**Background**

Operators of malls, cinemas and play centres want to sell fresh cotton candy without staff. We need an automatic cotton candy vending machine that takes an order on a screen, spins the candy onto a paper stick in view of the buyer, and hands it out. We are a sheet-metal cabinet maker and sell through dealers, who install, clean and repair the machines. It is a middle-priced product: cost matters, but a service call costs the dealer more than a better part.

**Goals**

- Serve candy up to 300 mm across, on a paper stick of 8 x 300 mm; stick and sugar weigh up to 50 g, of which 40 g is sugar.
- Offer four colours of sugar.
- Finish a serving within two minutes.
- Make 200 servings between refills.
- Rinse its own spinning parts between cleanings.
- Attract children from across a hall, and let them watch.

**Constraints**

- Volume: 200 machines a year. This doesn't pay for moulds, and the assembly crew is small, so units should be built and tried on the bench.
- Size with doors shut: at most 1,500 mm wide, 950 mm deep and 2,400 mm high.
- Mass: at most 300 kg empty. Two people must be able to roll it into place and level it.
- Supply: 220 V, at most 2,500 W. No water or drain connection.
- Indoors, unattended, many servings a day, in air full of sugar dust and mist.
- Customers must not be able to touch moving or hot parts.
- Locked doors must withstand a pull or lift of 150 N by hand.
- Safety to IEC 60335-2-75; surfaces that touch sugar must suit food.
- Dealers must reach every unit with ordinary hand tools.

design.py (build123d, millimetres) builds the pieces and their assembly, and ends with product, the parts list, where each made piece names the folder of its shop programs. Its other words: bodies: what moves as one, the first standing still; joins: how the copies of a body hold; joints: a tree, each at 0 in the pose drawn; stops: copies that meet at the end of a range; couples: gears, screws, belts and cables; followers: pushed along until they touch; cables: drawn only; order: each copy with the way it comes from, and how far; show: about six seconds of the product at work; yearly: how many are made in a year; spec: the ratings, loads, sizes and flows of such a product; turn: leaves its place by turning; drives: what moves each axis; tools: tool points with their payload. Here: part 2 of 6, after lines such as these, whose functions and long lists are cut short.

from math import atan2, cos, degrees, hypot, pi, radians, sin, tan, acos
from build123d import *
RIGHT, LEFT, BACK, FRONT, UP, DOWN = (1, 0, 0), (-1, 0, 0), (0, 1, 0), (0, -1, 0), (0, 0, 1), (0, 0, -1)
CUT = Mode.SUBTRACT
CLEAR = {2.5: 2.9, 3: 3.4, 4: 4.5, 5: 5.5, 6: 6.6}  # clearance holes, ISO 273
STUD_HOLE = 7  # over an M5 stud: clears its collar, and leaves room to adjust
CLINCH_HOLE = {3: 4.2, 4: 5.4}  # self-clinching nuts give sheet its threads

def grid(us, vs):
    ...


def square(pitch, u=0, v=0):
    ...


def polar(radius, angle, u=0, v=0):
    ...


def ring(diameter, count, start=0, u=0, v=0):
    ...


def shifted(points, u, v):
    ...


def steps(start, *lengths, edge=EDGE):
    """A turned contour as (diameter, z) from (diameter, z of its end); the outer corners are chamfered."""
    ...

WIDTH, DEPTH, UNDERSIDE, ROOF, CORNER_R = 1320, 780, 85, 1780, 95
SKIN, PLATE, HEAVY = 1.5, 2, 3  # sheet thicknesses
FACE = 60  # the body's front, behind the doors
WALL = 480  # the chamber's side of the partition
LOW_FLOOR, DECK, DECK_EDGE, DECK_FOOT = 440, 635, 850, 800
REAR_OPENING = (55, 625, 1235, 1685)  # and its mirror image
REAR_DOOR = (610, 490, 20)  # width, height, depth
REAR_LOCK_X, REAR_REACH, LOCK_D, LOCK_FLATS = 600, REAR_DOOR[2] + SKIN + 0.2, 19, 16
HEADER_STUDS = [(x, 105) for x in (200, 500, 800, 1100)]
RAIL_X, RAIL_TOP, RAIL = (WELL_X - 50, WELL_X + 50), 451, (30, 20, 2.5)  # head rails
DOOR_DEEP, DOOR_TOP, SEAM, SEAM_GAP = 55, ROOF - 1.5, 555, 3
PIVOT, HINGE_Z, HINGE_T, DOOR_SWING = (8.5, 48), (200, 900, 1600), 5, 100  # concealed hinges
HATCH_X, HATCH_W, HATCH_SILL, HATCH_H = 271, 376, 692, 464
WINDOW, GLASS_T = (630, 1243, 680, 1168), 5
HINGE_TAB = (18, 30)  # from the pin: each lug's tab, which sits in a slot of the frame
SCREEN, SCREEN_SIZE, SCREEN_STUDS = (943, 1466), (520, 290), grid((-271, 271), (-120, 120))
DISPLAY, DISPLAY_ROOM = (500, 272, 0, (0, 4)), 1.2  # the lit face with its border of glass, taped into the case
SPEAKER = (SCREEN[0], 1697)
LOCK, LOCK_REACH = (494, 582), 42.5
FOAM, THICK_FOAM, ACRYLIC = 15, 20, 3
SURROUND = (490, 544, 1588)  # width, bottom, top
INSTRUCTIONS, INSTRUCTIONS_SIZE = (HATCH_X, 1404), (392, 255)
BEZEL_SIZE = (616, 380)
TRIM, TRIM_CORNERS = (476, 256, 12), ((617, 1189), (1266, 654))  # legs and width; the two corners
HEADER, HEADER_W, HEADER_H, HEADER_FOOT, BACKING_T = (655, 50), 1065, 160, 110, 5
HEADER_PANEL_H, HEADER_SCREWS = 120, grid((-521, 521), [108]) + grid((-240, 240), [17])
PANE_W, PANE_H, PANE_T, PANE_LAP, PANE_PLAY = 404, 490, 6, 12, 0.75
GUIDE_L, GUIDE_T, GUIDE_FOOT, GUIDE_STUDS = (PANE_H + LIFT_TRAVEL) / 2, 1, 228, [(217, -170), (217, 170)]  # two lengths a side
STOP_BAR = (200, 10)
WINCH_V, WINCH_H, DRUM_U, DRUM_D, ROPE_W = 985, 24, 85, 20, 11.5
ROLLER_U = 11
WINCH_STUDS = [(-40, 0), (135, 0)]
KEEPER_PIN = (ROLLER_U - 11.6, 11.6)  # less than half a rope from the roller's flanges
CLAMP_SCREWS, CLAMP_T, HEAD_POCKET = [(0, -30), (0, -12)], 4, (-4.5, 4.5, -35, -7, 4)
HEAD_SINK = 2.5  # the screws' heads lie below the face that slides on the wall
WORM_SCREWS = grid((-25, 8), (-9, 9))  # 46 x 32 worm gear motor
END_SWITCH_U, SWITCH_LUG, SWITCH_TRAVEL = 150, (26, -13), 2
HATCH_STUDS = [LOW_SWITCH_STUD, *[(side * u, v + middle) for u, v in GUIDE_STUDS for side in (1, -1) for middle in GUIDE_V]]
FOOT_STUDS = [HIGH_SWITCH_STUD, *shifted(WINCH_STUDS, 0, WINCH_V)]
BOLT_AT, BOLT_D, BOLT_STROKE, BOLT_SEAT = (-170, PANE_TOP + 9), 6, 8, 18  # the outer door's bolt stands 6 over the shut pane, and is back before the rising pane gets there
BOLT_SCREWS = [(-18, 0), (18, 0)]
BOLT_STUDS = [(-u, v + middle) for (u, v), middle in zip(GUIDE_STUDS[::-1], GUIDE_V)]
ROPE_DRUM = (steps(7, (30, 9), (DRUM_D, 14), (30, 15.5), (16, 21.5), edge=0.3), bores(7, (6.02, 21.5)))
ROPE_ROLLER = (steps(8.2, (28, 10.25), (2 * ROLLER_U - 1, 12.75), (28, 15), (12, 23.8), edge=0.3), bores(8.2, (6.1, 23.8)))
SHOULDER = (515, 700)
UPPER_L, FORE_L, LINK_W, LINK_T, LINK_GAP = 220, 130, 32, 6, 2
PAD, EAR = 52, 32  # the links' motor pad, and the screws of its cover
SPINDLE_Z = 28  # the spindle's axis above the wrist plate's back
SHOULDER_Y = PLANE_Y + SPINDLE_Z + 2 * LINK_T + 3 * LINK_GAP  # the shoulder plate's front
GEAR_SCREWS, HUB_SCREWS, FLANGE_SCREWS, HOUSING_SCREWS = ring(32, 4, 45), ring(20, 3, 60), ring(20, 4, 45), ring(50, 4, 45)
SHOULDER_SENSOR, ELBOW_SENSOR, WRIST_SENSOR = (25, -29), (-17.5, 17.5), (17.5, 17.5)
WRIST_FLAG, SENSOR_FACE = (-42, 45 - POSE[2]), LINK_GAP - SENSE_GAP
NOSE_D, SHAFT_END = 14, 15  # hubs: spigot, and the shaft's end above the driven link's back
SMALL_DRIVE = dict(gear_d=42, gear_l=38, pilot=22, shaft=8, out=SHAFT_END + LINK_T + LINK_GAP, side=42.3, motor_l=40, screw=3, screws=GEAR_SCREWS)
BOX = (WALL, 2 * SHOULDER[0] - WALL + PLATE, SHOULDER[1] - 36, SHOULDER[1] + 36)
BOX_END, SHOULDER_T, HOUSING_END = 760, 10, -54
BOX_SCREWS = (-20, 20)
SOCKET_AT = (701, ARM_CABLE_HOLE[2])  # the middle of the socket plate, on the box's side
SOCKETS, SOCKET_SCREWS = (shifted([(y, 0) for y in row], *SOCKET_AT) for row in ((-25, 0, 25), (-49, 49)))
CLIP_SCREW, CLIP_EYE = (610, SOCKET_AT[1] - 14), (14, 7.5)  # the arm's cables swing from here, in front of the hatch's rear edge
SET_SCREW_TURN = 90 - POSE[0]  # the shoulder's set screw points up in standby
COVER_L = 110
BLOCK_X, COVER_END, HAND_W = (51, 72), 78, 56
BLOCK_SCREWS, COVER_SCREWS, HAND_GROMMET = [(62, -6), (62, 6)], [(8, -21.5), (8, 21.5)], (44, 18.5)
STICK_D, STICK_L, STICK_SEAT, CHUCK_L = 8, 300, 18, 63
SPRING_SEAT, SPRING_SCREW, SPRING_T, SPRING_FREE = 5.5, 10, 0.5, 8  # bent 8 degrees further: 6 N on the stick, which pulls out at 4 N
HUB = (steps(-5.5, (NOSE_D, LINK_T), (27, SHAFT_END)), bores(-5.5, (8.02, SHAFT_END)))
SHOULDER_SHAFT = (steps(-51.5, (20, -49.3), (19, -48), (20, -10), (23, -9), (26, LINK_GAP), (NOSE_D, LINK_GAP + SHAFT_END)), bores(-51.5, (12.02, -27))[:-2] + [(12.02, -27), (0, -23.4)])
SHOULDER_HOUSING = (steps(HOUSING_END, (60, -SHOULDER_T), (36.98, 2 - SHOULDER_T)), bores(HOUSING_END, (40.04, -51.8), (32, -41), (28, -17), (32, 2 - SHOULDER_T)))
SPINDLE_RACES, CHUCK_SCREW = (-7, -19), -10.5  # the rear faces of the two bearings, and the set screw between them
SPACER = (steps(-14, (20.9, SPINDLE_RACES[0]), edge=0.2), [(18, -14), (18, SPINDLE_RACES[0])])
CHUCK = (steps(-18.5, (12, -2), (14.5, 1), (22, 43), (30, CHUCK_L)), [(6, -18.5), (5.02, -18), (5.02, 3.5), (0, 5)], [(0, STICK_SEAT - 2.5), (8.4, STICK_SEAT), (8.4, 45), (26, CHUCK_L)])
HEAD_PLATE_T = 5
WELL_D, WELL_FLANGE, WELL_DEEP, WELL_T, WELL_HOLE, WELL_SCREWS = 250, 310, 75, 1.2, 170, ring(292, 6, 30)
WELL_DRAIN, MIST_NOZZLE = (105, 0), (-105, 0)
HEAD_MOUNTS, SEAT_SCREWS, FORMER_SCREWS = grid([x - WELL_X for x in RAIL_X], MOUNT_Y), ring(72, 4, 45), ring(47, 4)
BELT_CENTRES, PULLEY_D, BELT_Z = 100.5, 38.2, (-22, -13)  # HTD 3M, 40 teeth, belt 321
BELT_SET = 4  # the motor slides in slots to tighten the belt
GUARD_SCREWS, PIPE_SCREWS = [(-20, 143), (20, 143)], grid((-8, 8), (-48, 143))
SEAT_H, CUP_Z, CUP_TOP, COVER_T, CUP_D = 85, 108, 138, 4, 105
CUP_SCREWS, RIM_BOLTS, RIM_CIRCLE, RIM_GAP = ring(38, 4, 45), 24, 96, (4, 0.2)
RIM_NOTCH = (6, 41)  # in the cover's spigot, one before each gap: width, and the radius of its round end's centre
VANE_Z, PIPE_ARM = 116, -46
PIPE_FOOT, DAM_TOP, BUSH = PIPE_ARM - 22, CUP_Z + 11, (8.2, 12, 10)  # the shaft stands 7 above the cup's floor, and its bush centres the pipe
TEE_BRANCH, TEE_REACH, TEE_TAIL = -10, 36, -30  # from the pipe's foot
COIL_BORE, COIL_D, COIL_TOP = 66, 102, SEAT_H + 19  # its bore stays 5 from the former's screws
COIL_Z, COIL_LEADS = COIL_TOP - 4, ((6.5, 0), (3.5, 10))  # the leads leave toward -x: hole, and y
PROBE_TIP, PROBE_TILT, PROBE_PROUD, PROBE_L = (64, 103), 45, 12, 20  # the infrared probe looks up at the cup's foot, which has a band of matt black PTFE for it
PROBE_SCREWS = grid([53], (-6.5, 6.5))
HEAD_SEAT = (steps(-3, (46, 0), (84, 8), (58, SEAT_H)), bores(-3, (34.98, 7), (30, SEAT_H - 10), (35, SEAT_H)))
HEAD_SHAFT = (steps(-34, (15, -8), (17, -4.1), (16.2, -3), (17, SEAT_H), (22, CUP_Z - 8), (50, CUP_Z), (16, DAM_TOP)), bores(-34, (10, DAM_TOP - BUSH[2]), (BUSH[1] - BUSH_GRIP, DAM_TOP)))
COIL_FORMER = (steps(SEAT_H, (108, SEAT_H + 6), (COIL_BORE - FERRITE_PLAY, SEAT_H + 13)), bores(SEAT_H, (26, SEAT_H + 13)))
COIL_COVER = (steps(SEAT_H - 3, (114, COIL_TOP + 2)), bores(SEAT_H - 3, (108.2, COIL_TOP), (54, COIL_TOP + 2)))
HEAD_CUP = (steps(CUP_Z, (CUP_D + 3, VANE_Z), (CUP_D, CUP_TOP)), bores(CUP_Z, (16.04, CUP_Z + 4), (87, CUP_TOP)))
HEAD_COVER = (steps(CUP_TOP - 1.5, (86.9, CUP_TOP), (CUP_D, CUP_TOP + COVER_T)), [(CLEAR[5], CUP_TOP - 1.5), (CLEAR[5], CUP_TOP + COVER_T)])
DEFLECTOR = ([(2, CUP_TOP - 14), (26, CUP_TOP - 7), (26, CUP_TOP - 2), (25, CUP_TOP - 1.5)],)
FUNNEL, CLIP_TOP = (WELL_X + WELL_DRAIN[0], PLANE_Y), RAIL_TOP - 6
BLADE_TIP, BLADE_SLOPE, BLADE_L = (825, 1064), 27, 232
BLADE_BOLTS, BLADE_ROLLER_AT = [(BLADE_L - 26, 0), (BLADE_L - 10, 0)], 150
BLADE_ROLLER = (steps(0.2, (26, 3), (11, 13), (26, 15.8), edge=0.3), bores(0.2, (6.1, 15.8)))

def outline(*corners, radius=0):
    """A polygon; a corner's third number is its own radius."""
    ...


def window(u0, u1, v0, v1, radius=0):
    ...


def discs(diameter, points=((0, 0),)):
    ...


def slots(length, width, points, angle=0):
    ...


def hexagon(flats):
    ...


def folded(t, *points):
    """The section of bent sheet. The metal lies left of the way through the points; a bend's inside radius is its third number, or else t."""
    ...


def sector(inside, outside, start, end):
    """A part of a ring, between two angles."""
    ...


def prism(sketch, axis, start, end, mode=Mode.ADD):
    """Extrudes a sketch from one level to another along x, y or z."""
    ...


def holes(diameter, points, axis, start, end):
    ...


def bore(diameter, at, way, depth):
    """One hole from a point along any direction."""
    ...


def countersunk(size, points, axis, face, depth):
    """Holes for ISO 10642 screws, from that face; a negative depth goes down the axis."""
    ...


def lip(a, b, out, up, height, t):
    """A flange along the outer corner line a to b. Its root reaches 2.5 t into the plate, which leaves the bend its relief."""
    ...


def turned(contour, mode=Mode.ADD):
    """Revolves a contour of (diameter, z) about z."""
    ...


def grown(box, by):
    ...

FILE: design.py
def make_rear_door():
    """Built about its middle, with the face on z = 0 and the rim below."""
    w, h, deep = REAR_DOOR
    x, y = w / 2 - 2.5 * SKIN, h / 2 - 2.5 * SKIN
    with BuildPart() as door:
        prism(window(-x, x, -y, y), "z", -SKIN, 0)
        for side in (1, -1):
            lip((side * w / 2, -y, 0), (side * w / 2, y, 0), (side, 0, 0), DOWN, deep - 0.5, SKIN)
            lip((-x, side * h / 2, 0), (x, side * h / 2, 0), (0, side, 0), DOWN, deep - 0.5, SKIN)
        prism(slots(70, 6, grid((-135, -45, 45, 135), (-190, -175, -160, 160, 175, 190))), "z", -SKIN, 0, CUT)
        prism(Pos(REAR_LOCK_X - sum(REAR_OPENING[:2]) / 2, 0) * lock_section(0.3), "z", -SKIN, 0, CUT)
    return door.part


def make_door_dog():
    with BuildPart() as dog:
        prism(folded(PLATE, (20, 0), (0, 0), (0, -REAR_DOOR[2] - 10)), "z", -28, 0)
    return dog.part


def make_hinge_half(pin):
    """A weld-on lift-off hinge: the weld edge points to +x."""
    with BuildPart() as half:
        low, high = (-40, 0) if pin else (0, 40)
        prism(discs(12), "z", low, high)
        prism(outline((0, -2.5), (4, -2.5), (8, -6), (8, 6), (4, 2.5), (0, 2.5)), "z", low, high)
        prism(discs(7 if pin else 7.2), "z", 0, 20 if pin else 22, Mode.ADD if pin else CUT)
    return half.part


def lock_section(play=0):
    """The double D of 19 mm cam locks, which keeps the body from turning."""
    with BuildSketch() as shape:
        Circle((LOCK_D + play) / 2)
        Rectangle(2 * LOCK_D, LOCK_FLATS + play, mode=Mode.INTERSECT)
    return shape.sketch


def lock_body():
    prism(lock_section(), "z", -18, 0)
    holes(12.1, [(0, 0)], "z", -18, 10)


def lock_spindle(top, reach):
    prism(discs(12), "z", -reach, top)
    prism(window(-3.5, 3.5, -3.5, 3.5), "z", 0.2 - reach - HEAVY, -reach)
    holes(5, [(0, 0)], "z", -reach - HEAVY, 8 - reach)


def make_cam_lock_barrel():
    with BuildPart() as barrel:
        turned([(23, 0), (23, 1.5), (20, 3)])
        lock_body()
    return barrel.part


def make_cam_lock_plug():
    with BuildPart() as plug:
        lock_spindle(3, REAR_REACH)
        prism(window(-0.8, 0.8, -4, 4), "z", -8, 3, CUT)
    return plug.part


def make_lock_cam():
    with BuildPart() as cam:
        prism(window(-9, 38, -9, 9, 6), "z", 0, HEAVY)
        prism(window(-3.6, 3.6, -3.6, 3.6), "z", 0, HEAVY, CUT)
    return cam.part


# ---------------------------------------------------------------- front doors


def door_tray(hinge_x, seam_x):
    """A tray between the hinge side and the seam; its outer top corner is closed by a rolled strip."""
    side, inset = (1 if seam_x > hinge_x else -1), 2.5 * SKIN
    outer, inner, low, high = hinge_x + side * inset, seam_x - side * inset, UNDERSIDE + inset, DOOR_TOP - inset
    cx, cz = hinge_x + side * CORNER_R, DOOR_TOP - CORNER_R
    x, z = cx - side * SKIN, cz + SKIN
    with BuildSketch() as face:
        add(discs(2 * (CORNER_R - SKIN), [(cx, cz)]))
        add(window(*sorted((x, hinge_x)), z, DOOR_TOP), mode=Mode.INTERSECT)
        add(outline((outer, low), (inner, low), (inner, high), (x, high), (x, z), (outer, z)))
    prism(face.sketch, "y", 0, SKIN)
    lip((hinge_x, 0, low), (hinge_x, 0, cz), (-side, 0, 0), BACK, DOOR_DEEP, SKIN)
    lip((seam_x, 0, low), (seam_x, 0, high), (side, 0, 0), BACK, DOOR_DEEP, SKIN)
    lip((outer, 0, UNDERSIDE), (inner, 0, UNDERSIDE), DOWN, BACK, DOOR_DEEP, SKIN)
    lip((cx, 0, DOOR_TOP), (inner, 0, DOOR_TOP), UP, BACK, DOOR_DEEP, SKIN)


def centred(width, height, radius=0, at=(0, 0)):
    return window(at[0] - width / 2, at[0] + width / 2, at[1] - height / 2, at[1] + height / 2, radius)


def make_left_door():
    with BuildPart() as door:
        door_tray(0, SEAM - SEAM_GAP / 2)
        prism(centred(HATCH_W, HATCH_H, 15, (HATCH_X, HATCH_SILL + HATCH_H / 2)), "y", 0, SKIN, CUT)
        prism(Pos(*LOCK) * lock_section(0.3), "y", 0, SKIN, CUT)
        holes(5, [(HATCH_X - u, HATCH_SILL + v) for u, v in HATCH_STUDS], "y", 0, SKIN)
    return door.part


def make_right_door():
    with BuildPart() as door:
        door_tray(WIDTH, SEAM + SEAM_GAP / 2)
        prism(window(*WINDOW, 35), "y", 0, SKIN, CUT)
        prism(centred(*SCREEN_SIZE, 3, SCREEN), "y", 0, SKIN, CUT)
        holes(5, shifted(SCREEN_STUDS, *SCREEN), "y", 0, SKIN)
        holes(4.5, [SPEAKER] + [p for k in (1, 2, 3) for p in ring(16 * k, 6 * k, 0, *SPEAKER)], "y", 0, SKIN)
    return door.part


def make_door_corner():
    with BuildPart() as corner:
        prism(sector(CORNER_R - SKIN, CORNER_R, 0, 90), "z", 0, DOOR_DEEP)
    return corner.part


def make_hinge_lug():
    """About the pin. The door's rim stops on the neck at the end of its swing."""
    foot, rim = FACE - PIVOT[1], (PIVOT[0] - SKIN, DOOR_DEEP - PIVOT[1])
    neck = hypot(*rim) * sin(atan2(rim[1], -rim[0]) - radians(DOOR_SWING))
    with BuildPart() as lug:
        prism(outline((0, -6.5), (26, -6.5, 6), (34, foot), (14, foot), (14, neck, 1), (0, neck)), "z", -HINGE_T, 0)
        prism(window(*HINGE_TAB, foot, foot + PLATE), "z", -HINGE_T, 0)
        prism(discs(13), "z", -HINGE_T, 0)
        holes(5.98, [(0, 0)], "z", -HINGE_T, 0)
    return lug.part


def make_hinge_leaf():
    x, y = SKIN - PIVOT[0], SKIN - PIVOT[1]
    with BuildPart() as leaf:
        prism(outline((x, y + 3), (x + 3, y), (21, y), (21, y + 10), (7, 6.5, 4), (x, 6.5)), "z", 0, HINGE_T)
        holes(6.3, [(0, 0)], "z", 0, HINGE_T)
    return leaf.part


def make_door_catch():
    """The left door shuts over it, so that one lock holds both."""
    x = SEAM + SEAM_GAP / 2 + SKIN
    with BuildPart() as catch:
        prism(centred(28, 80, 3, (x - 6, 0)), "y", DOOR_DEEP, DOOR_DEEP + PLATE)
    return catch.part


def make_lock_keeper():
    x, y = LOCK[0], LOCK_REACH - 0.2
    with BuildPart() as keeper:
        prism(folded(PLATE, (x + 66, FACE), (x + 42, FACE), (x + 42, y), (x + 18, y)), "z", -44, 16)
    return keeper.part


def make_lock_case():
    with BuildPart() as case:
        prism(window(-17, 17, -36, 50, 3), "z", 0, 8)
        chamfer(case.edges().group_by(Axis.Z)[-1], 1.5)
        holes(14, [(0, 24)], "z", 6, 8)  # key cylinder
        prism(window(-0.8, 0.8, 20, 28), "z", 1, 6, CUT)
        lock_body()
    return case.part


def make_lock_handle():
    with BuildPart() as handle:
        prism(outline((-40, 14), (-16, 8.3), (16, 8.3), (40, 14), (40, 22, 2), (17, 28), (-17, 28), (-40, 22, 2)), "y", -13, 13)
        lock_spindle(9, LOCK_REACH)
    return handle.part


def make_window_reveal():
    x0, x1, z0, z1 = grown(WINDOW, 20)
    w, h = (x1 - x0) / 2, (z1 - z0) / 2
    with BuildPart() as reveal:
        prism(folded(SKIN, (-w, h - 4), (-w, -h), (w - 4, -h)), "z", 0, DOOR_DEEP - SKIN)
    return reveal.part


def make_window_glass():
    with BuildPart() as glass:
        prism(window(*grown(WINDOW, 17), 6), "z", -GLASS_T, 0)
    return glass.part


def make_screen_case():
    w, h = SCREEN_SIZE
    with BuildPart() as case:
        prism(centred(w - 2, h - 2, 2), "z", 0, SKIN + FOAM + 1)
        prism(centred(w + 44, h + 30, 6), "z", -2, 0)
        prism(centred(w - 20, h - 10, 12), "z", -38, -2)
        prism(centred(DISPLAY[0] + 2 * DISPLAY_ROOM, DISPLAY[1] + 2 * DISPLAY_ROOM, *DISPLAY[2:]), "z", FOAM, SKIN + FOAM + 1, CUT)
        holes(STUD_HOLE, SCREEN_STUDS, "z", -2, 0)
        holes(4, square(100), "z", -38, -30)  # VESA 100
    return case.part


def make_screen_display():
    with BuildPart() as display:
        prism(centred(*DISPLAY), "z", FOAM, SKIN + FOAM + 1)
    return display.part


def make_speaker():
    with BuildPart() as speaker:
        turned([(32, -28), (32, -16), (62, -4), (78, -2), (78, 0)])
        turned([(18, -11), (58, 0)], CUT)
    return speaker.part


# ---------------------------------------------------------------- signs


def strokes(width, *lines):
    """Round-ended strokes through the points of each line."""
    with BuildSketch() as shape:
        for line in lines:
            for a, b in zip(line, line[1:]):
                with Locations(((a[0] + b[0]) / 2, (a[1] + b[1]) / 2)):
                    SlotCenterToCenter(hypot(b[0] - a[0], b[1] - a[1]), width, rotation=degrees(atan2(b[1] - a[1], b[0] - a[0])))
    return shape.sketch


def curl(centre, radius, width, start, end):
    with BuildSketch() as shape:
        add(Pos(*centre) * sector(radius - width / 2, radius + width / 2, start, end))
        add(discs(width, [polar(radius, angle, *centre) for angle in (start, end)]))
    return shape.sketch


def cloud(*cusps):
    """Lobes from cusp to cusp, counter-clockwise; the third number is how far the next lobe bulges."""
    with BuildSketch() as shape:
        with BuildLine():
            for a, b in zip(cusps, cusps[1:] + cusps[:1]):
                SagittaArc(a[:2], b[:2], -a[2])
        make_face()
    return shape.sketch


def star(tip, root, tip_radius):
    return outline(*[(*polar(root if k % 2 else tip, 90 + 36 * k), tip_radius / 2 if k % 2 else tip_radius) for k in range(10)])


def sign(thickness, shapes, openings=()):
    with BuildPart() as layer:
        with BuildSketch() as profile:
            for shape in shapes:
                add(shape)
            for opening in openings:
                add(opening, mode=CUT)
            for gap in map(Face, profile.face().inner_wires()):
                if gap.area < (1.2 * thickness) ** 2:
                    add(gap)  # too narrow for the laser
        extrude(amount=thickness)
    return layer.part


def surround_layer(t):
    """About the middle of the pickup opening's sill."""
    w, low, high = SURROUND[0] / 2, SURROUND[1] - HATCH_SILL, SURROUND[2] - HATCH_SILL
    stars = [Pos(side * 158, HATCH_H + 44) * star(17, 8, 1) for side in (1, -1)] if t == ACRYLIC else []
    return sign(t, [outline((-w, low + w), (w, low + w), (w, high, 45), (-w, high, 45)), discs(2 * w, [(0, low + w)])], [centred(HATCH_W, HATCH_H, 15, (0, HATCH_H / 2)), *stars])


def make_surround_base():
    return surround_layer(FOAM)


def make_surround_face():
    return surround_layer(ACRYLIC)


def make_instruction_base():
    return sign(FOAM, [centred(*INSTRUCTIONS_SIZE, 16)])


def make_instruction_panel():
    return sign(ACRYLIC, [centred(INSTRUCTIONS_SIZE[0] - 41, INSTRUCTIONS_SIZE[1] - 41, 3)])


def make_instruction_frame():
    return sign(2 * ACRYLIC, [centred(*INSTRUCTIONS_SIZE, 16)], [centred(INSTRUCTIONS_SIZE[0] - 40, INSTRUCTIONS_SIZE[1] - 40, 3)])


def bezel_layer(t):
    return sign(t, [centred(*BEZEL_SIZE, 42)], [centred(*SCREEN_SIZE, 3)])


def make_bezel_base():
    return bezel_layer(FOAM)


def make_bezel_face():
    return bezel_layer(ACRYLIC)


def plaque_layer(t):
    return sign(t, [discs(236), outline((0, -75), (558, -75, 48), (558, 75, 48), (0, 75))])


def make_plaque_base():
    return plaque_layer(FOAM)


def make_plaque_face():
    return plaque_layer(ACRYLIC)


def heart_layer(t):
    wing = [(38, -28, 3), (62, -48, 22), (92, -30, 3), (122, -26, 18), (132, 4, 3), (160, 48, 14), (112, 56, 40), (50, 28, 3), (24, 46, 18)]
    return sign(t, [outline((0, -64, 8), *wing, (0, 34, 3), *[(-x, y, r) for x, y, r in reversed(wing)])])


def make_heart_base():
    return heart_layer(FOAM)


def make_heart_face():
    return heart_layer(ACRYLIC)


def bee_layer(t):
    head = [discs(72, [(18, 45)]), discs(40, [(-12, 62)]), discs(26, [(32, 78)]), strokes(12, [(7, 70), (0, 112), (12, 133)], [(-15, 70), (-32, 100), (-50, 102)])]
    wings = [strokes(54, [(-66, 35), (-42, 12)]), strokes(48, [(-58, -25), (-36, -28)])]
    limbs = [strokes(20, [(15, -2), (68, 17)]), discs(44, [(78, 28)]), strokes(17, [(-6, -62), (-36, -100)], [(10, -62), (12, -114)]), strokes(30, [(-40, -103), (-33, -120)], [(6, -120), (28, -122)])]
    return sign(t, [strokes(66, [(3, -8), (-3, -46)]), *head, *wings, *limbs])


def make_bee_base():
    return bee_layer(FOAM)


def make_bee_face():
    return bee_layer(ACRYLIC)


def star_layer(t):
    tail = outline((-41, -20), (-20, -165), (-10, -122), (0, -198), (13, -118), (26, -172), (43, -20), radius=1.5)
    return sign(t, [star(74, 44, 16), tail])


def make_star_base():
    return star_layer(FOAM)


def make_star_face():
    return star_layer(ACRYLIC)


def small_candy_layer(t):
    return sign(t, [cloud((35, -78, 13), (72, -32, 17), (68, 42, 15), (3, 74, 17), (-50, 56, 16), (-78, -5, 18), (-45, -70, 14)), strokes(12, [(30, -68), (54, -114)])])


def make_small_candy_base():
    return small_candy_layer(FOAM)


def make_small_candy_face():
    return small_candy_layer(ACRYLIC)


def name_plate_layer(t):
    """The outline of the raised name."""
    top = [(228, 8), (200, 12), (195, 35), (168, 35), (155, 14), (85, 12), (70, 40), (30, 38), (15, 18), (-62, 16), (-75, 38), (-105, 38), (-118, 15), (-140, 18), (-140, 40), (-162, 52), (-190, 42), (-215, 45), (-224, 20)]
    return sign(t, [outline(*top, (-205, -5), (-185, -33), (10, -33), (25, -18), (45, -33), (180, -33), (180, -52), (208, -58), (228, -40), radius=7)])


def make_name_plate_base():
    return name_plate_layer(FOAM)


def make_name_plate_face():
    return name_plate_layer(ACRYLIC)


def left_emblem_layer(t):
    lines = [(-65, 175), (-40, 20)], [(-102, 138), (-30, 143)], [(-56, 110), (-98, 57)], [(-52, 117), (-2, 92)], [(15, 36), (6, 100), (88, 103), (94, 48)], [(41, 130), (56, 18)]
    return sign(t, [strokes(28, *lines), curl((-110, 76), 22, 24, 95, 310), discs(96, [(46, 167)]), curl((44, 176), 64, 26, 66, 262)])


def make_left_emblem_base():
    return left_emblem_layer(THICK_FOAM)


def make_left_emblem_face():
    return left_emblem_layer(ACRYLIC)


def middle_emblem_layer(t):
    lines = [(-72, 157), (72, 157)], [(-30, 183), (-30, 134)], [(30, 183), (30, 134)], [(-14, 124), (-35, 85), (-75, 74)], [(-35, 85), (-34, 20)], [(18, 122), (19, 58)], [(-28, 64), (25, 72), (80, 103)]
    return sign(t, [strokes(25, *lines), discs(84, [(57, 42)])], [discs(30, [(57, 42)])])


def make_middle_emblem_base():
    return middle_emblem_layer(THICK_FOAM)


def make_middle_emblem_face():
    return middle_emblem_layer(ACRYLIC)


def right_emblem_layer(t):
    lines = [(-70, 188), (-58, 22)], [(-108, 122), (-22, 118)], [(-68, 112), (-118, 44)], [(-16, 172), (-54, 122)], [(-22, 32), (-5, 187), (100, 183)], [(47, 208), (50, 62)], [(-8, 147), (82, 147), (82, 90), (28, 90)], [(-12, 117), (118, 115)]
    return sign(t, [strokes(25, *lines), discs(76, [(-115, 166)]), slots(100, 72, [(53, 38)])], [discs(26, [(-115, 166)]), slots(48, 16, [(53, 38)])])


def make_right_emblem_base():
    return right_emblem_layer(THICK_FOAM)


def make_right_emblem_face():
    return right_emblem_layer(ACRYLIC)


def large_candy_layer(t):
    lobes = cloud((-18, -113, 20), (58, -105, 19), (122, -50, 6), (130, 3, 23), (100, 87, 38), (-5, 122, 22), (-90, 60, 27), (-110, -28, 30))
    return sign(t, [lobes, strokes(16, [(-38, -95), (-85, -195)])])


def make_large_candy_base():
    return large_candy_layer(THICK_FOAM)


def make_large_candy_face():
    return large_candy_layer(ACRYLIC)


def make_header_backing():
    """About the middle of the header's foot."""
    below = [(-520, 85), (-490, 42), (-432, 46), (-415, 8), (-275, 8), (-240, 55), (-208, 8), (190, 8), (215, 95), (245, 122), (292, 98), (252, 12), (305, 6), (342, 86), (412, 70), (502, 130)]
    above = [(524, 262), (488, 316), (466, 376), (394, 380), (362, 354), (294, 352), (272, 296), (222, 272), (226, 222), (168, 236), (142, 260), (106, 228), (-58, 240), (-83, 206), (-118, 231), (-204, 231), (-243, 203), (-268, 286), (-350, 283), (-398, 228), (-442, 223), (-450, 183), (-485, 168)]
    return sign(BACKING_T, [outline(*below, *[(x, z, 30 if z > 300 else 16) for x, z in above], radius=16)])


def make_window_trim():
    long, short, w = TRIM
    return sign(10, [strokes(w, [(50, 0), (long, 0)], [(0, -50), (0, -short)]), Pos(50, -50) * sector(50 - w / 2, 50 + w / 2, 90, 180)])


def make_header():
    """About the middle of its foot's front edge; the cheeks slope to the rear."""
    w, inset = HEADER_W / 2, 2.5 * SKIN
    with BuildPart() as header:
        prism(outline((inset - w, inset), (w - inset, inset), (w - inset, HEADER_H, 30), (inset - w, HEADER_H, 30)), "y", 0, SKIN)
        lip((inset - w, 0, 0), (w - inset, 0, 0), DOWN, BACK, HEADER_FOOT, SKIN)
        for side in (1, -1):
            lip((side * w, 0, inset), (side * w, 0, HEADER_H - 32), (side, 0, 0), BACK, HEADER_FOOT, SKIN)
            prism(outline((25, HEADER_H - 32), (HEADER_FOOT, 15), (HEADER_FOOT, HEADER_H - 32)), "x", side * w - SKIN, side * w + SKIN, CUT)
        holes(STUD_HOLE, shifted(HEADER_STUDS, -HEADER[0], -HEADER[1]), "z", 0, SKIN)
        holes(CLINCH_HOLE[3], HEADER_SCREWS, "y", 0, SKIN)
    return header.part


def make_header_panel():
    with BuildPart() as panel:
        prism(window(2.5 - HEADER_W / 2, HEADER_W / 2 - 2.5, 3, HEADER_PANEL_H, 2), "z", 0, ACRYLIC)
        holes(4, HEADER_SCREWS, "z", 0, ACRYLIC)
    return panel.part


# ---------------------------------------------------------------- lift doors: x across, y up from the sill, z off the wall


def make_lift_pane():
    """About the middle of its top edge."""
    with BuildPart() as pane:
        prism(window(-PANE_W / 2, PANE_W / 2, -PANE_H, 0, 4), "z", 0, PANE_T)
        holes(CLEAR[4], CLAMP_SCREWS, "z", 0, PANE_T)
        prism(window(*HEAD_POCKET), "z", 0, HEAD_SINK, CUT)
    return pane.part


def make_rope_clamp():
    with BuildPart() as clamp:
        prism(window(-10, 10, -40, 20, 5), "z", 0, CLAMP_T)
        holes(4, CLAMP_SCREWS, "z", 0, CLAMP_T)
        holes(5, [(0, 12)], "z", 0, CLAMP_T)  # takes the rope's crimped loop
    return clamp.part


def make_pane_guide():
    web, gap = PANE_W / 2 + 1, PANE_T + 2 * PANE_PLAY
    with BuildPart() as guide:
        prism(folded(GUIDE_T, (web - 12, gap), (web, gap), (web, 0), (GUIDE_FOOT, 0)), "y", -GUIDE_L / 2, GUIDE_L / 2)
        holes(STUD_HOLE, GUIDE_STUDS, "z", 0, GUIDE_T)
    return guide.part


def make_door_stop():
    with BuildPart() as bar:
        prism(centred(*STOP_BAR), "z", 0, PANE_T)
    return bar.part


def worm_screws(u, v, angle):
    return [polar(hypot(a, b), degrees(atan2(b, a)) + angle, u, v) for a, b in WORM_SCREWS]


def make_winch_foot():
    low, high = WINCH_V - 34, WINCH_V + 24
    with BuildPart() as foot:
        prism(outline((-54, low), (106, low), (106, low - 30), (166, low - 30), (166, high), (-54, high), radius=4), "z", 0, PLATE)
        holes(5, FOOT_STUDS, "z", 0, PLATE)
    return foot.part


def make_winch_bracket():
    with BuildPart() as bracket:
        prism(folded(PLATE, (-52, PLATE), (-23, PLATE), (-23, WINCH_H), (118, WINCH_H), (118, PLATE), (147, PLATE)), "y", -34, 24)
        holes(STUD_HOLE, WINCH_STUDS, "z", PLATE, 2 * PLATE)
        for d, points in ((11, [(DRUM_U, 0)]), (CLEAR[3], worm_screws(DRUM_U, 0, 90)), (5, [(ROLLER_U, 0)]), (CLINCH_HOLE[4], [KEEPER_PIN])):
            holes(d, points, "z", WINCH_H, WINCH_H + PLATE)
    return bracket.part

def lathe_piece(contours):
    turned(contours[0])
    for hollow in contours[1:]:
        turned(hollow, CUT)


def make_rope_drum():
    with BuildPart() as drum:
        lathe_piece(ROPE_DRUM)
        bore(3, (0, 0, 18.5), RIGHT, 8)
        holes(2, [(-12.5, 0)], "z", 7, 9)  # the rope's end passes through, with a crimped stop behind
    return drum.part


def make_rope_roller():
    with BuildPart() as roller:
        lathe_piece(ROPE_ROLLER)
    return roller.part


def make_worm_motor():
    with BuildPart() as motor:
        prism(window(-31.5, 14.5, -16, 16, 3), "z", -25, 0)
        prism(discs(24.4, [(0, -12.5)]), "x", -62.5, -31.5)
        for y in (-8, 8):
            prism(window(y - 0.25, y + 0.25, -14, -11), "x", -70.5, -62.5)
        prism(discs(10), "z", 0, 0.8)
        holes(6.1, [(0, 0)], "z", -22, 1)
        holes(3, WORM_SCREWS, "z", -5, 0)
    return motor.part


def flat_shaft(d, start, end, flat):
    """A motor shaft with its flat toward +x."""
    turned([(d, start), (d, end - 0.4), (d - 0.8, end)])
    prism(window(d / 2 - (0.5 if d <= 8 else 1), d, -d, d), "z", end - flat, end, CUT)


def make_worm_shaft():
    with BuildPart() as shaft:
        flat_shaft(6, -21.9, 14, 11)
    return shaft.part


def make_end_switch():
    """Its plunger points to +y."""
    with BuildPart() as switch:
        prism(window(-10, 14, -16, -3, 1), "z", 0, 7)
        prism(window(12, 36, -22, -3, 4), "z", 0, 2)
        prism(window(-2.1, 2.1, -10, -3), "z", 1.9, 5.1, CUT)
        holes(STUD_HOLE, [SWITCH_LUG], "z", 0, 2)
    return switch.part


def make_switch_plunger():
    """As the pane holds it in at the end of its travel."""
    with BuildPart() as plunger:
        prism(window(-2, 2, -9, 0), "z", 2, 5)
    return plunger.part


def make_bolt_bracket():
    """It shares two studs with the pane's guides, and keeps clear of the opening."""
    web, top, ends = -PANE_W / 2 - 3.5, BOLT_SEAT - PLATE, (BOLT_STUDS[0][1] - 12, BOLT_STUDS[1][1] + 12)
    with BuildPart() as bracket:
        prism(folded(PLATE, (-GUIDE_FOOT, GUIDE_T), (web, GUIDE_T), (web, top), (BOLT_AT[0] + 26, top)), "y", *ends)
        prism(window(-GUIDE_FOOT, 0, ends[0], HATCH_H + 3), "z", top - 2 * PLATE, BOLT_SEAT, CUT)
        holes(STUD_HOLE, BOLT_STUDS, "z", GUIDE_T, GUIDE_T + PLATE)
        holes(BOLT_D + 1, [BOLT_AT], "z", top, BOLT_SEAT)
        holes(CLINCH_HOLE[3], shifted(BOLT_SCREWS, *BOLT_AT), "z", top, BOLT_SEAT)
    return bracket.part


def make_bolt_solenoid():
    with BuildPart() as solenoid:
        prism(slots(48, 14, [(0, 0)]), "z", 0, 2)
        turned([(25, 0), (25, 31), (23, 32)])
        turned([(BOLT_D + 0.1, 0), (BOLT_D + 0.1, 3), (12.1, 3), (12.1, 19 + BOLT_STROKE)], CUT)
        holes(CLEAR[3], BOLT_SCREWS, "z", 0, 2)
    return solenoid.part


def make_door_bolt():
    """As the solenoid's own spring holds it out."""
    with BuildPart() as bolt:
        turned([(BOLT_D - 1, 0.5 - BOLT_SEAT), (BOLT_D, 1 - BOLT_SEAT), (BOLT_D, 3), (12, 3), (12, 19)])
    return bolt.part


# ---------------------------------------------------------------- arm: x along each link, z toward the front


def make_shoulder_pedestal():
    x, y0, y1 = SHOULDER[0] + 20, SHOULDER_Y + 14, BOX_END - 10
    with BuildPart() as pedestal:
        prism(folded(PLATE, (WALL + 5, y0), (x, y0), (x, y1), (WALL + 5, y1)), "z", LOW_FLOOR, BOX[2])
    return pedestal.part


def make_shoulder_box():
    x0, x1, z0, z1 = BOX
    y = SHOULDER_Y + SHOULDER_T / 2
    with BuildPart() as box:
        prism(folded(PLATE, (x0, z0), (x1, z0), (x1, z1), (x0, z1)), "y", SHOULDER_Y + 0.5, BOX_END)
        holes(CLEAR[3], [(SHOULDER[0] + u, y) for u in BOX_SCREWS], "z", z1 - PLATE, z1)
        holes(CLEAR[3], [(y, SHOULDER[1] + v) for v in BOX_SCREWS], "x", x1 - PLATE, x1)
        prism(centred(78, 28, 4, SOCKET_AT), "x", x1 - PLATE, x1, CUT)
        holes(CLINCH_HOLE[4], SOCKET_SCREWS + [CLIP_SCREW], "x", x1 - PLATE, x1)
    return box.part


def make_socket_plate():
    """The arm is unplugged here; the sockets are fitted and wired on the bench."""
    with BuildPart() as plate:
        prism(centred(114, 40, 4, SOCKET_AT), "x", BOX[1], BOX[1] + PLATE)
        holes(16.2, SOCKETS, "x", BOX[1], BOX[1] + PLATE)
        holes(CLEAR[4], SOCKET_SCREWS, "x", BOX[1], BOX[1] + PLATE)
    return plate.part


def make_shoulder_box_end():
    with BuildPart() as end:
        prism(window(*BOX, 4), "y", BOX_END, BOX_END + PLATE)
    return end.part


def make_shoulder_plate():
    w, h = BOX[1] - PLATE - SHOULDER[0], BOX[3] - PLATE - SHOULDER[1]
    with BuildPart() as plate:
        prism(window(0.5 - w, w, 0.3 - h, h, 3), "z", -SHOULDER_T, 0)
        holes(37, [(0, 0)], "z", -SHOULDER_T, 0)
        countersunk(4, HOUSING_SCREWS, "z", 0, -SHOULDER_T)
        for u in BOX_SCREWS:
            bore(3, (u, h, -SHOULDER_T / 2), FRONT, 7.5)
            bore(3, (w, u, -SHOULDER_T / 2), LEFT, 7.5)
        holes(5, [SHOULDER_SENSOR], "z", -SHOULDER_T, 0)
    return plate.part


def make_shoulder_housing():
    with BuildPart() as housing:
        lathe_piece(SHOULDER_HOUSING)
        holes(CLEAR[4], HOUSING_SCREWS, "z", HOUSING_END, -SHOULDER_T)
        bore(7, (0, 0, -35), BACK, 30)  # the way to the set screw
    return housing.part


def make_shoulder_shaft():
    with BuildPart() as shaft:
        lathe_piece(SHOULDER_SHAFT)
        holes(3, FLANGE_SCREWS, "z", -6, LINK_GAP)
        holes(3, [(0, 0)], "z", LINK_GAP + SHAFT_END - 8, LINK_GAP + SHAFT_END)
        bore(6, (0, 0, -35), (*polar(1, SET_SCREW_TURN), 0), 10)
    return shaft.part


def link_outline(length):
    half, pad = LINK_W / 2, PAD / 2
    side = [(length - 62, half, 30), (length - pad - 4, pad, 12), (length + pad, pad, 9), (length + pad, 8, 4), (length + EAR + 7, 8, 5)]
    with BuildSketch() as shape:
        add(outline((0, -half), *[(x, -y, r) for x, y, r in side], *reversed(side), (0, half)))
        Circle(half)
    return shape.sketch


def link(length, screws, screw_hole, sensor):
    with BuildPart() as plate:
        prism(link_outline(length), "z", 0, LINK_T)
        holes(NOSE_D + 0.02, [(0, 0)], "z", 0, LINK_T)
        holes(screw_hole, screws, "z", 0, LINK_T)
        holes(SMALL_DRIVE["pilot"] + 0.02, [(length, 0)], "z", 0, LINK_T)
        countersunk(3, shifted(GEAR_SCREWS, length, 0), "z", LINK_T, -LINK_T)
        holes(3, [(length - EAR, 0), (length + EAR, 0)], "z", 0, LINK_T)
        holes(5, shifted([sensor], length, 0), "z", 0, LINK_T)
    return plate.part


def make_upper_link():
    return link(UPPER_L, FLANGE_SCREWS, CLEAR[3], ELBOW_SENSOR)


def make_forearm():
    return link(FORE_L, HUB_SCREWS, 3, WRIST_SENSOR)


def hand_outline():
    half = HAND_W / 2
    with BuildSketch() as shape:
        add(outline((0, -half), (COVER_END, -half, 3), (COVER_END, half, 3), (0, half)))
        Circle(half)
    return shape.sketch


def make_wrist_plate():
    with BuildPart() as plate:
        prism(hand_outline(), "z", 0, LINK_T)
        holes(NOSE_D + 0.02, [(0, 0)], "z", 0, LINK_T)
        holes(3, HUB_SCREWS + COVER_SCREWS, "z", 0, LINK_T)
        countersunk(4, BLOCK_SCREWS, "z", 0, LINK_T)
        prism(curl((0, 0), hypot(*WRIST_SENSOR), 9, *WRIST_FLAG), "z", 0, LINK_T, CUT)
        holes(12, [HAND_GROMMET], "z", 0, LINK_T)
    return plate.part


def make_hub():
    with BuildPart() as hub:
        lathe_piece(HUB)
        holes(CLEAR[3], HUB_SCREWS, "z", LINK_T, SHAFT_END)
        bore(4, (0, 0, 10.5), RIGHT, 14)
    return hub.part


def make_hub_cap():
    with BuildPart() as cap:
        turned([(32, LINK_T + 0.3), (31, 21)])
        fillet(cap.edges().group_by(Axis.Z)[-1], 3)
        turned([(28, LINK_T), (27.6, 17.5), (26.2, 18.6)], CUT)
        prism(discs(7.5), "z", SHAFT_END, 20)
        holes(CLEAR[3], [(0, 0)], "z", SHAFT_END, 21)
    return cap.part


def cover_body(wall):
    """The motor cover's skin, or with a wall the room inside it."""
    sections = [(-86 + wall / 2, PAD, 9), (-102 + wall, 32, 7)]
    with BuildPart() as body:
        prism(centred(PAD - 2 * wall, PAD - 2 * wall, 9 - wall), "z", sections[0][0], 0)
        loft([Pos(0, 0, z) * centred(side - 2 * wall, side - 2 * wall, r - wall) for z, side, r in sections], ruled=True)
    return body.part


def make_motor_cover():
    with BuildPart() as cover:
        add(cover_body(0))
        prism(centred(22, 22, 5), "z", -COVER_L, -101)
        prism(slots(2 * EAR + 12, 12, [(0, 0)]), "z", -4, 0)
        add(cover_body(2.5), mode=CUT)
        holes(12, [(0, 0)], "z", -COVER_L, -95)
        holes(CLEAR[3], [(-EAR, 0), (EAR, 0)], "z", -4, 0)
    return cover.part


def spindle_body(wall):
    r = HAND_W / 2 - wall
    with BuildPart() as body:
        prism(window(-r, r, LINK_T, SPINDLE_Z), "x", 0, COVER_END - wall)
        prism(discs(2 * r, [(0, SPINDLE_Z)]), "x", 0, COVER_END - wall)
        prism(discs(2 * r), "z", LINK_T, SPINDLE_Z)
        with Locations((0, 0, SPINDLE_Z)):
            Sphere(r, arc_size1=0, align=(Align.CENTER, Align.CENTER, Align.MIN), rotation=(0, 0, 0))
        prism(centred(300, 300), "z", -10, LINK_T, CUT)
        fillet(body.faces().sort_by(Axis.X)[-1].edges().filter_by(lambda e: e.center().Z > LINK_T + 1), 4 - wall)
    return body.part


def make_spindle_cover():
    with BuildPart() as cover:
        add(spindle_body(0))
        add(spindle_body(2.2), mode=CUT)
        prism(discs(10, COVER_SCREWS), "z", LINK_T, 38)
        holes(6.5, COVER_SCREWS, "z", LINK_T + 6, 60)
        holes(CLEAR[3], COVER_SCREWS, "z", LINK_T, 20)
        prism(slots(2 * (SPINDLE_Z + 12), 24, [(0, 0)], 90), "x", COVER_END - 3, COVER_END, CUT)
    return cover.part


def make_spindle_block():
    """About the spindle's axis, z toward the chuck; it stands on its -x face."""
    length, foot = BLOCK_X[1] - BLOCK_X[0], LINK_T - SPINDLE_Z
    with BuildPart() as block:
        prism(window(foot, 17, -18, 18, 2), "z", -length, 0)
        turned([(22.1, -length), (22.1, 2 - length), (21, 2 - length), (21, -2), (18, -2), (18, 0)], CUT)
        holes(CLEAR[3], square(26), "z", -length, 0)
        bore(4.5, (0, 0, CHUCK_SCREW), RIGHT, 17)  # the way to the set screw
        for x, y in BLOCK_SCREWS:
            bore(4, (foot, -y, x - BLOCK_X[1]), RIGHT, 8)
    return block.part


def make_bearing_spacer():
    """Between the outer rings; the motor's spigot closes the bore."""
    with BuildPart() as spacer:
        lathe_piece(SPACER)
        bore(4.5, (0, 0, CHUCK_SCREW), RIGHT, 11)
    return spacer.part


def make_chuck():
    with BuildPart() as chuck:
        lathe_piece(CHUCK)
        prism(window(-4.5, 4.5, 5, 41, 2.5), "x", SPRING_SEAT, 12, CUT)
        prism(window(-3.5, 3.5, 20, 41, 2.5), "x", 2, SPRING_SEAT, CUT)
        bore(2.5, (SPRING_SEAT, 0, SPRING_SCREW), LEFT, 6.5)
        bore(3, (0, 0, CHUCK_SCREW), RIGHT, 6)
    return chuck.part


def make_chuck_spring():
    """As it lies on the stick; without one, its tip still stands outside the bore and leads the stick in."""
    with BuildPart() as spring:
        prism(folded(SPRING_T, (7.2, 39), (STICK_D / 2 - 0.25, 33, 2), (SPRING_SEAT, 21, 2), (SPRING_SEAT, 6)), "y", -3, 3)
        holes(CLEAR[2.5], [(0, SPRING_SCREW)], "x", SPRING_SEAT, SPRING_SEAT + SPRING_T)
    return spring.part


def motor_square(side):
    a, b = side / 2, side / 2 - 0.107 * side
    return outline((a, -b), (a, b), (b, a), (-b, a), (-a, b), (-a, -b), (-b, -a), (b, -a))


def stator(side, length, face, shaft):
    """A hybrid stepper's case behind that face, with room for the rotor."""
    prism(motor_square(side), "z", face - length, face)
    turned([(shaft + 0.1, face - length + 2), (shaft + 0.1, face - length + 7), (0.56 * side, face - length + 7), (0.56 * side, face - 7), (shaft + 0.1, face - 7), (shaft + 0.1, face + 3)], CUT)


def rotor(side, length, face):
    prism(discs(0.56 * side - 0.6), "z", face - length + 8, face - 8)


def make_drive_stator(size):
    with BuildPart() as case:
        stator(size["side"], size["motor_l"], -size["gear_l"], 5)
    return case.part


def make_drive_rotor(size):
    face = -size["gear_l"]
    with BuildPart() as part:
        prism(discs(5), "z", face - size["motor_l"] + 2.1, face + 8)
        rotor(size["side"], size["motor_l"], face)
        prism(discs(0.2 * size["gear_d"]), "z", face + 6, face + 16)  # sun gear
    return part.part


def make_drive_gearhead(size):
    d, back = size["gear_d"], -size["gear_l"]
    with BuildPart() as ring_gear:
        turned(steps(back, (d, 0), (size["pilot"], 2)))
        turned([(0.3 * d, back), (0.3 * d, back + 4), (0.8 * d, back + 4), (0.8 * d, back + 24), (size["shaft"] + 0.1, back + 24), (size["shaft"] + 0.1, 2)], CUT)
        holes(size["screw"], size["screws"], "z", -8, 0)
    return ring_gear.part


def make_drive_carrier(size):
    d, back = size["gear_d"], -size["gear_l"]
    with BuildPart() as carrier:
        flat_shaft(size["shaft"], back + 17, size["out"], 15)
        prism(discs(0.74 * d), "z", back + 17, back + 23.9)
        prism(discs(0.28 * d, ring(0.5 * d, 3)), "z", back + 6, back + 17)  # planets, their stages
        if size is SMALL_DRIVE:
            holes(3, [(0, 0)], "z", size["out"] - 8, size["out"])
    return carrier.part


def make_stepper_case(side, length, pitch, shaft=5):
    with BuildPart() as case:
        prism(discs(22), "z", 0, 2)
        holes(16, [(0, 0)], "z", 1, 2)
        stator(side, length, 0, shaft)
        holes(3, square(pitch), "z", -4.5, 0)
    return case.part


def make_stepper_rotor(side, length, out, shaft=5):
    with BuildPart() as part:
        flat_shaft(5, 2.1 - length, out, 15) if shaft == 5 else turned(steps(2.1 - length, (shaft, out)))
        rotor(side, length, 0)
    return part.part


def make_arm_rest():
    with BuildPart() as buffer:
        turned([(4, -6), (4, 0), (20, 0), (18, 15)])
    return buffer.part


# ---------------------------------------------------------------- head, well and blade


def make_head_plate():
    with BuildPart() as plate:
        prism(window(-65, 65, -58, 152, 12), "z", -HEAD_PLATE_T, 0)
        for d, points in ((46.2, [(0, 0)]), (CLEAR[4], HEAD_MOUNTS), (5, SEAT_SCREWS), (4, GUARD_SCREWS + PIPE_SCREWS + PROBE_SCREWS)):
            holes(d, points, "z", -HEAD_PLATE_T, 0)
        for d, points in ((38.3, [(0, BELT_CENTRES)]), (5, square(47.14, 0, BELT_CENTRES))):
            prism(slots(d + BELT_SET, d, points, 90), "z", -HEAD_PLATE_T, 0, CUT)
    return plate.part


def make_head_seat():
    with BuildPart() as seat:
        lathe_piece(HEAD_SEAT)
        holes(CLEAR[5], SEAT_SCREWS, "z", 0, 8)
        holes(4, FORMER_SCREWS, "z", SEAT_H - 9, SEAT_H)
    return seat.part


def make_head_shaft():
    with BuildPart() as shaft:
        lathe_piece(HEAD_SHAFT)
        holes(5, CUP_SCREWS, "z", CUP_Z - 8, CUP_Z)
    return shaft.part


def make_coil_former():
    with BuildPart() as former:
        lathe_piece(COIL_FORMER)
        countersunk(4, FORMER_SCREWS, "z", SEAT_H + 13, -13)
    return former.part


def make_coil_cover():
    """Sealed on with silicone, it sheds drips past the coil and the bearing seat."""
    with BuildPart() as cover:
        lathe_piece(COIL_COVER)
        for d, y in COIL_LEADS:
            bore(d, (-COIL_D / 2, y, COIL_Z), LEFT, 8)
    return cover.part


PROBE = Pos(PROBE_TIP[0], 0, PROBE_TIP[1]) * Rot(0, PROBE_TILT - 90, 0) * Pos(0, 0, -PROBE_PROUD)


def make_probe_bracket():
    x, back = 65, polar(PROBE_PROUD + PLATE, -PROBE_TILT, *PROBE_TIP)
    kink = (x, back[1] - (back[0] - x) / tan(radians(PROBE_TILT)))
    with BuildPart() as bracket:
        prism(folded(PLATE, (46, 0), (x, 0), kink, polar(9, 90 - PROBE_TILT, *back)), "y", -12, 12)
        holes(CLEAR[4], PROBE_SCREWS, "z", 0, PLATE)
        extrude(PROBE * discs(8.2), amount=-PLATE, mode=CUT)
    return bracket.part


def make_head_cup():
    with BuildPart() as cup:
        lathe_piece(HEAD_CUP)
        holes(CLEAR[5], CUP_SCREWS, "z", CUP_Z, CUP_Z + 4)
        holes(4, ring(RIM_CIRCLE, RIM_BOLTS), "z", CUP_TOP - 8, CUP_TOP)
        with BuildSketch(Plane.XY.offset(CUP_TOP)):
            with PolarLocations(RIM_CIRCLE / 2, RIM_BOLTS, 180 / RIM_BOLTS):
                Rectangle(14, RIM_GAP[0])
        extrude(amount=-RIM_GAP[1], mode=CUT)  # the threads leave here
    return cup.part


def make_head_cover():
    with BuildPart() as cover:
        lathe_piece(HEAD_COVER)
        holes(CLEAR[4], ring(RIM_CIRCLE, RIM_BOLTS), "z", CUP_TOP, CUP_TOP + COVER_T)
        holes(7, ring(36, 6), "z", CUP_TOP - 1.5, CUP_TOP + COVER_T)
        with BuildSketch(Plane.XY.offset(CUP_TOP)):
            with PolarLocations(RIM_NOTCH[1] + 3, RIM_BOLTS, 180 / RIM_BOLTS):
                SlotCenterToCenter(6, RIM_NOTCH[0])
        extrude(amount=-1.5, mode=CUT)  # the melt rises through these to the cup's gaps
    return cover.part


def make_sugar_deflector():
    with BuildPart() as cone:
        lathe_piece(DEFLECTOR)
        holes(5, [(0, 0)], "z", CUP_TOP - 9, CUP_TOP - 1.5)
    return cone.part


def make_vane_ring():
    with BuildPart() as vanes:
        prism(discs(CUP_D + 12), "z", 0, 1)
        for k in range(4):
            flap = Plane.YZ.offset(61) * folded(1, (-2, 0), (0, 0), polar(14, 35))
            extrude(Rot(0, 0, 90 * k) * flap, amount=14, dir=(*polar(1, 90 * k), 0))
            prism(Rot(0, 0, 90 * k) * window(CUP_D / 2, 75, -9, -2), "z", 0, 1)
        holes(CUP_D + 0.3, [(0, 0)], "z", 0, 1)
    return vanes.part


def make_head_motor():
    """Face on z = 0, shaft down."""
    with BuildPart() as motor:
        prism(centred(57, 57, 5), "z", 0, 7)
        turned(steps(-2, (38.1, 0), (56, 75)))
        turned([(8.1, -2), (8.1, 10), (28, 10), (28, 62), (8.1, 62), (8.1, 70)], CUT)
        holes(4, square(47.14), "z", 0, 7)
    return motor.part


def make_head_rotor():
    with BuildPart() as part:
        turned(steps(-34, (8, 69.9)))
        prism(discs(27), "z", 11, 61)
    return part.part


def make_pulley(shaft):
    """Hub down; drawn at its pitch circle without teeth."""
    low, high = BELT_Z
    with BuildPart() as pulley:
        turned([(26, -34), (26, low - 2.5), (44, low - 2.5), (44, low - 1), (PULLEY_D, low - 1), (PULLEY_D, high + 1), (44, high + 1), (44, high + 2.5), (26, high + 2.5), (26, -8)])
        holes(shaft + 0.02, [(0, 0)], "z", -34, -8)
        bore(4, (0, 0, -29), RIGHT, 13)
    return pulley.part


def make_head_belt():
    with BuildPart() as belt:
        for d, mode in ((PULLEY_D + 3, Mode.ADD), (PULLEY_D, CUT)):
            prism(slots(BELT_CENTRES + d, d, [(0, BELT_CENTRES / 2)], 90), "z", *BELT_Z, mode)
    return belt.part


def make_motor_guard():
    with BuildPart() as guard:
        prism(folded(SKIN, (62, 80), (132, 80), (132, 0), (152, 0)), "x", -32, 32)
        holes(CLEAR[4], GUARD_SCREWS, "z", 0, SKIN)
    return guard.part


def make_pipe_bracket():
    """It also shuts the belt in."""
    w, low = 32 - 2.5 * PLATE, PIPE_ARM - PLATE
    with BuildPart() as bracket:
        prism(folded(PLATE, (152, -HEAD_PLATE_T), (128, -HEAD_PLATE_T), (128, PIPE_ARM), (-34, PIPE_ARM), (-34, -HEAD_PLATE_T), (-58, -HEAD_PLATE_T)), "x", -w, w)
        for side in (1, -1):
            lip((32 * side, -30, low), (32 * side, 124, low), (side, 0, 0), UP, 39, PLATE)
        holes(CLEAR[4], PIPE_SCREWS, "z", -HEAD_PLATE_T - PLATE, -HEAD_PLATE_T)
        holes(8.1, [(0, 0)], "z", PIPE_ARM - PLATE, PIPE_ARM)
    return bracket.part


def make_sugar_pipe():
    with BuildPart() as pipe:
        prism(discs(8), "z", PIPE_FOOT, DAM_TOP + 1)
        holes(6, [(0, 0)], "z", PIPE_FOOT, DAM_TOP + 1)
    return pipe.part


def make_rinse_tee():
    """On the pipe's foot. The blower's air carries the rinse up into the turning cup, which spins it out through its gaps into the well's gutter."""
    with BuildPart() as tee:
        turned([(8, TEE_TAIL), (8, -18), (15, -18), (15, 12), (12, 14)])
        prism(discs(12, [(0, TEE_BRANCH)]), "y", 12 - TEE_REACH, 0)  # check valve
        prism(discs(7, [(0, TEE_BRANCH)]), "y", -TEE_REACH, 0)
        turned([(6, TEE_TAIL), (6, 0), (8, 0), (8, 14)], CUT)
        holes(3, [(0, TEE_BRANCH)], "y", -TEE_REACH, 0)
    return tee.part


def well_section():
    """From the hole in the bottom to the flange's rim; z = 0 on the deck."""
    return (WELL_HOLE / 2, WELL_T - WELL_DEEP), (WELL_D / 2 - 4, WELL_T - WELL_DEEP, 5), (WELL_D / 2, WELL_T, 4), (WELL_FLANGE / 2, WELL_T)


def make_well():
    with BuildPart() as well:
        revolve(Plane.XZ * folded(WELL_T, *reversed(well_section())), Axis.Z)
        holes(CLEAR[4], WELL_SCREWS, "z", 0, WELL_T)
        holes(8.2, [WELL_DRAIN, MIST_NOZZLE], "z", -WELL_DEEP, WELL_T - WELL_DEEP)
    return well.part


def make_well_ring():
    with BuildPart() as band:
        prism(sector(WELL_HOLE / 2 + 6, WELL_HOLE / 2 + 6 + WELL_T, 0.15, 359.85), "z", 0, 40)
    return band.part


def make_mist_nozzle():
    """It blows the atomiser's mist across the head."""
    with BuildPart() as nozzle:
        turned([(6.5, -22), (6.5, -10), (8, -10), (8, 0), (9, 0), (9, 70), (7, 72)])
        prism(hexagon(12), "z", 0, 5)
        holes(4.5, [(0, 0)], "z", -22, 69)
        bore(4, (0, 0, 65), RIGHT, 5)
    return nozzle.part


def make_funnel_clip():
    with BuildPart() as clip:
        prism(outline((RAIL_X[1] + RAIL[0] / 2 - FUNNEL[0], -24), (24, -24, 12), (24, 24, 12), (RAIL_X[1] + RAIL[0] / 2 - FUNNEL[0], 24)), "z", -PLATE, 0)
        holes(30, [(0, 0)], "z", -PLATE, 0)
    return clip.part


def make_funnel():
    with BuildPart() as funnel:
        turned([(9, -40), (10, -14), (29.8, -2), (29.8, 0), (34, 0), (76, 26), (76, 36)])
        turned([(7.6, -40), (8.6, -13.6), (28.4, -1.6), (28.4, 0.7), (33.6, 0.7), (74.6, 26.3), (74.6, 36)], CUT)
    return funnel.part


def make_blade():
    with BuildPart() as blade:
        prism(outline((0, 10, 2), (0, -12, 9), (88, -12, 8), (108, -3, 8), (BLADE_L - 42, -3, 4), (BLADE_L - 36, -9, 3), (BLADE_L, -9, 3), (BLADE_L, 10, 3)), "z", -1, 1)
        holes(CLEAR[4], BLADE_BOLTS, "z", -1, 1)
    return blade.part


def make_roller_bracket():
    with BuildPart() as bracket:
        prism(folded(PLATE, (0, 26), (0, 1), (24, 1)), "y", -3, 10)
        holes(5, [(3.5, 17)], "x", 0, PLATE)
    return bracket.part


def make_blade_roller():
    with BuildPart() as roller:
        lathe_piece(BLADE_ROLLER)
    return roller.part
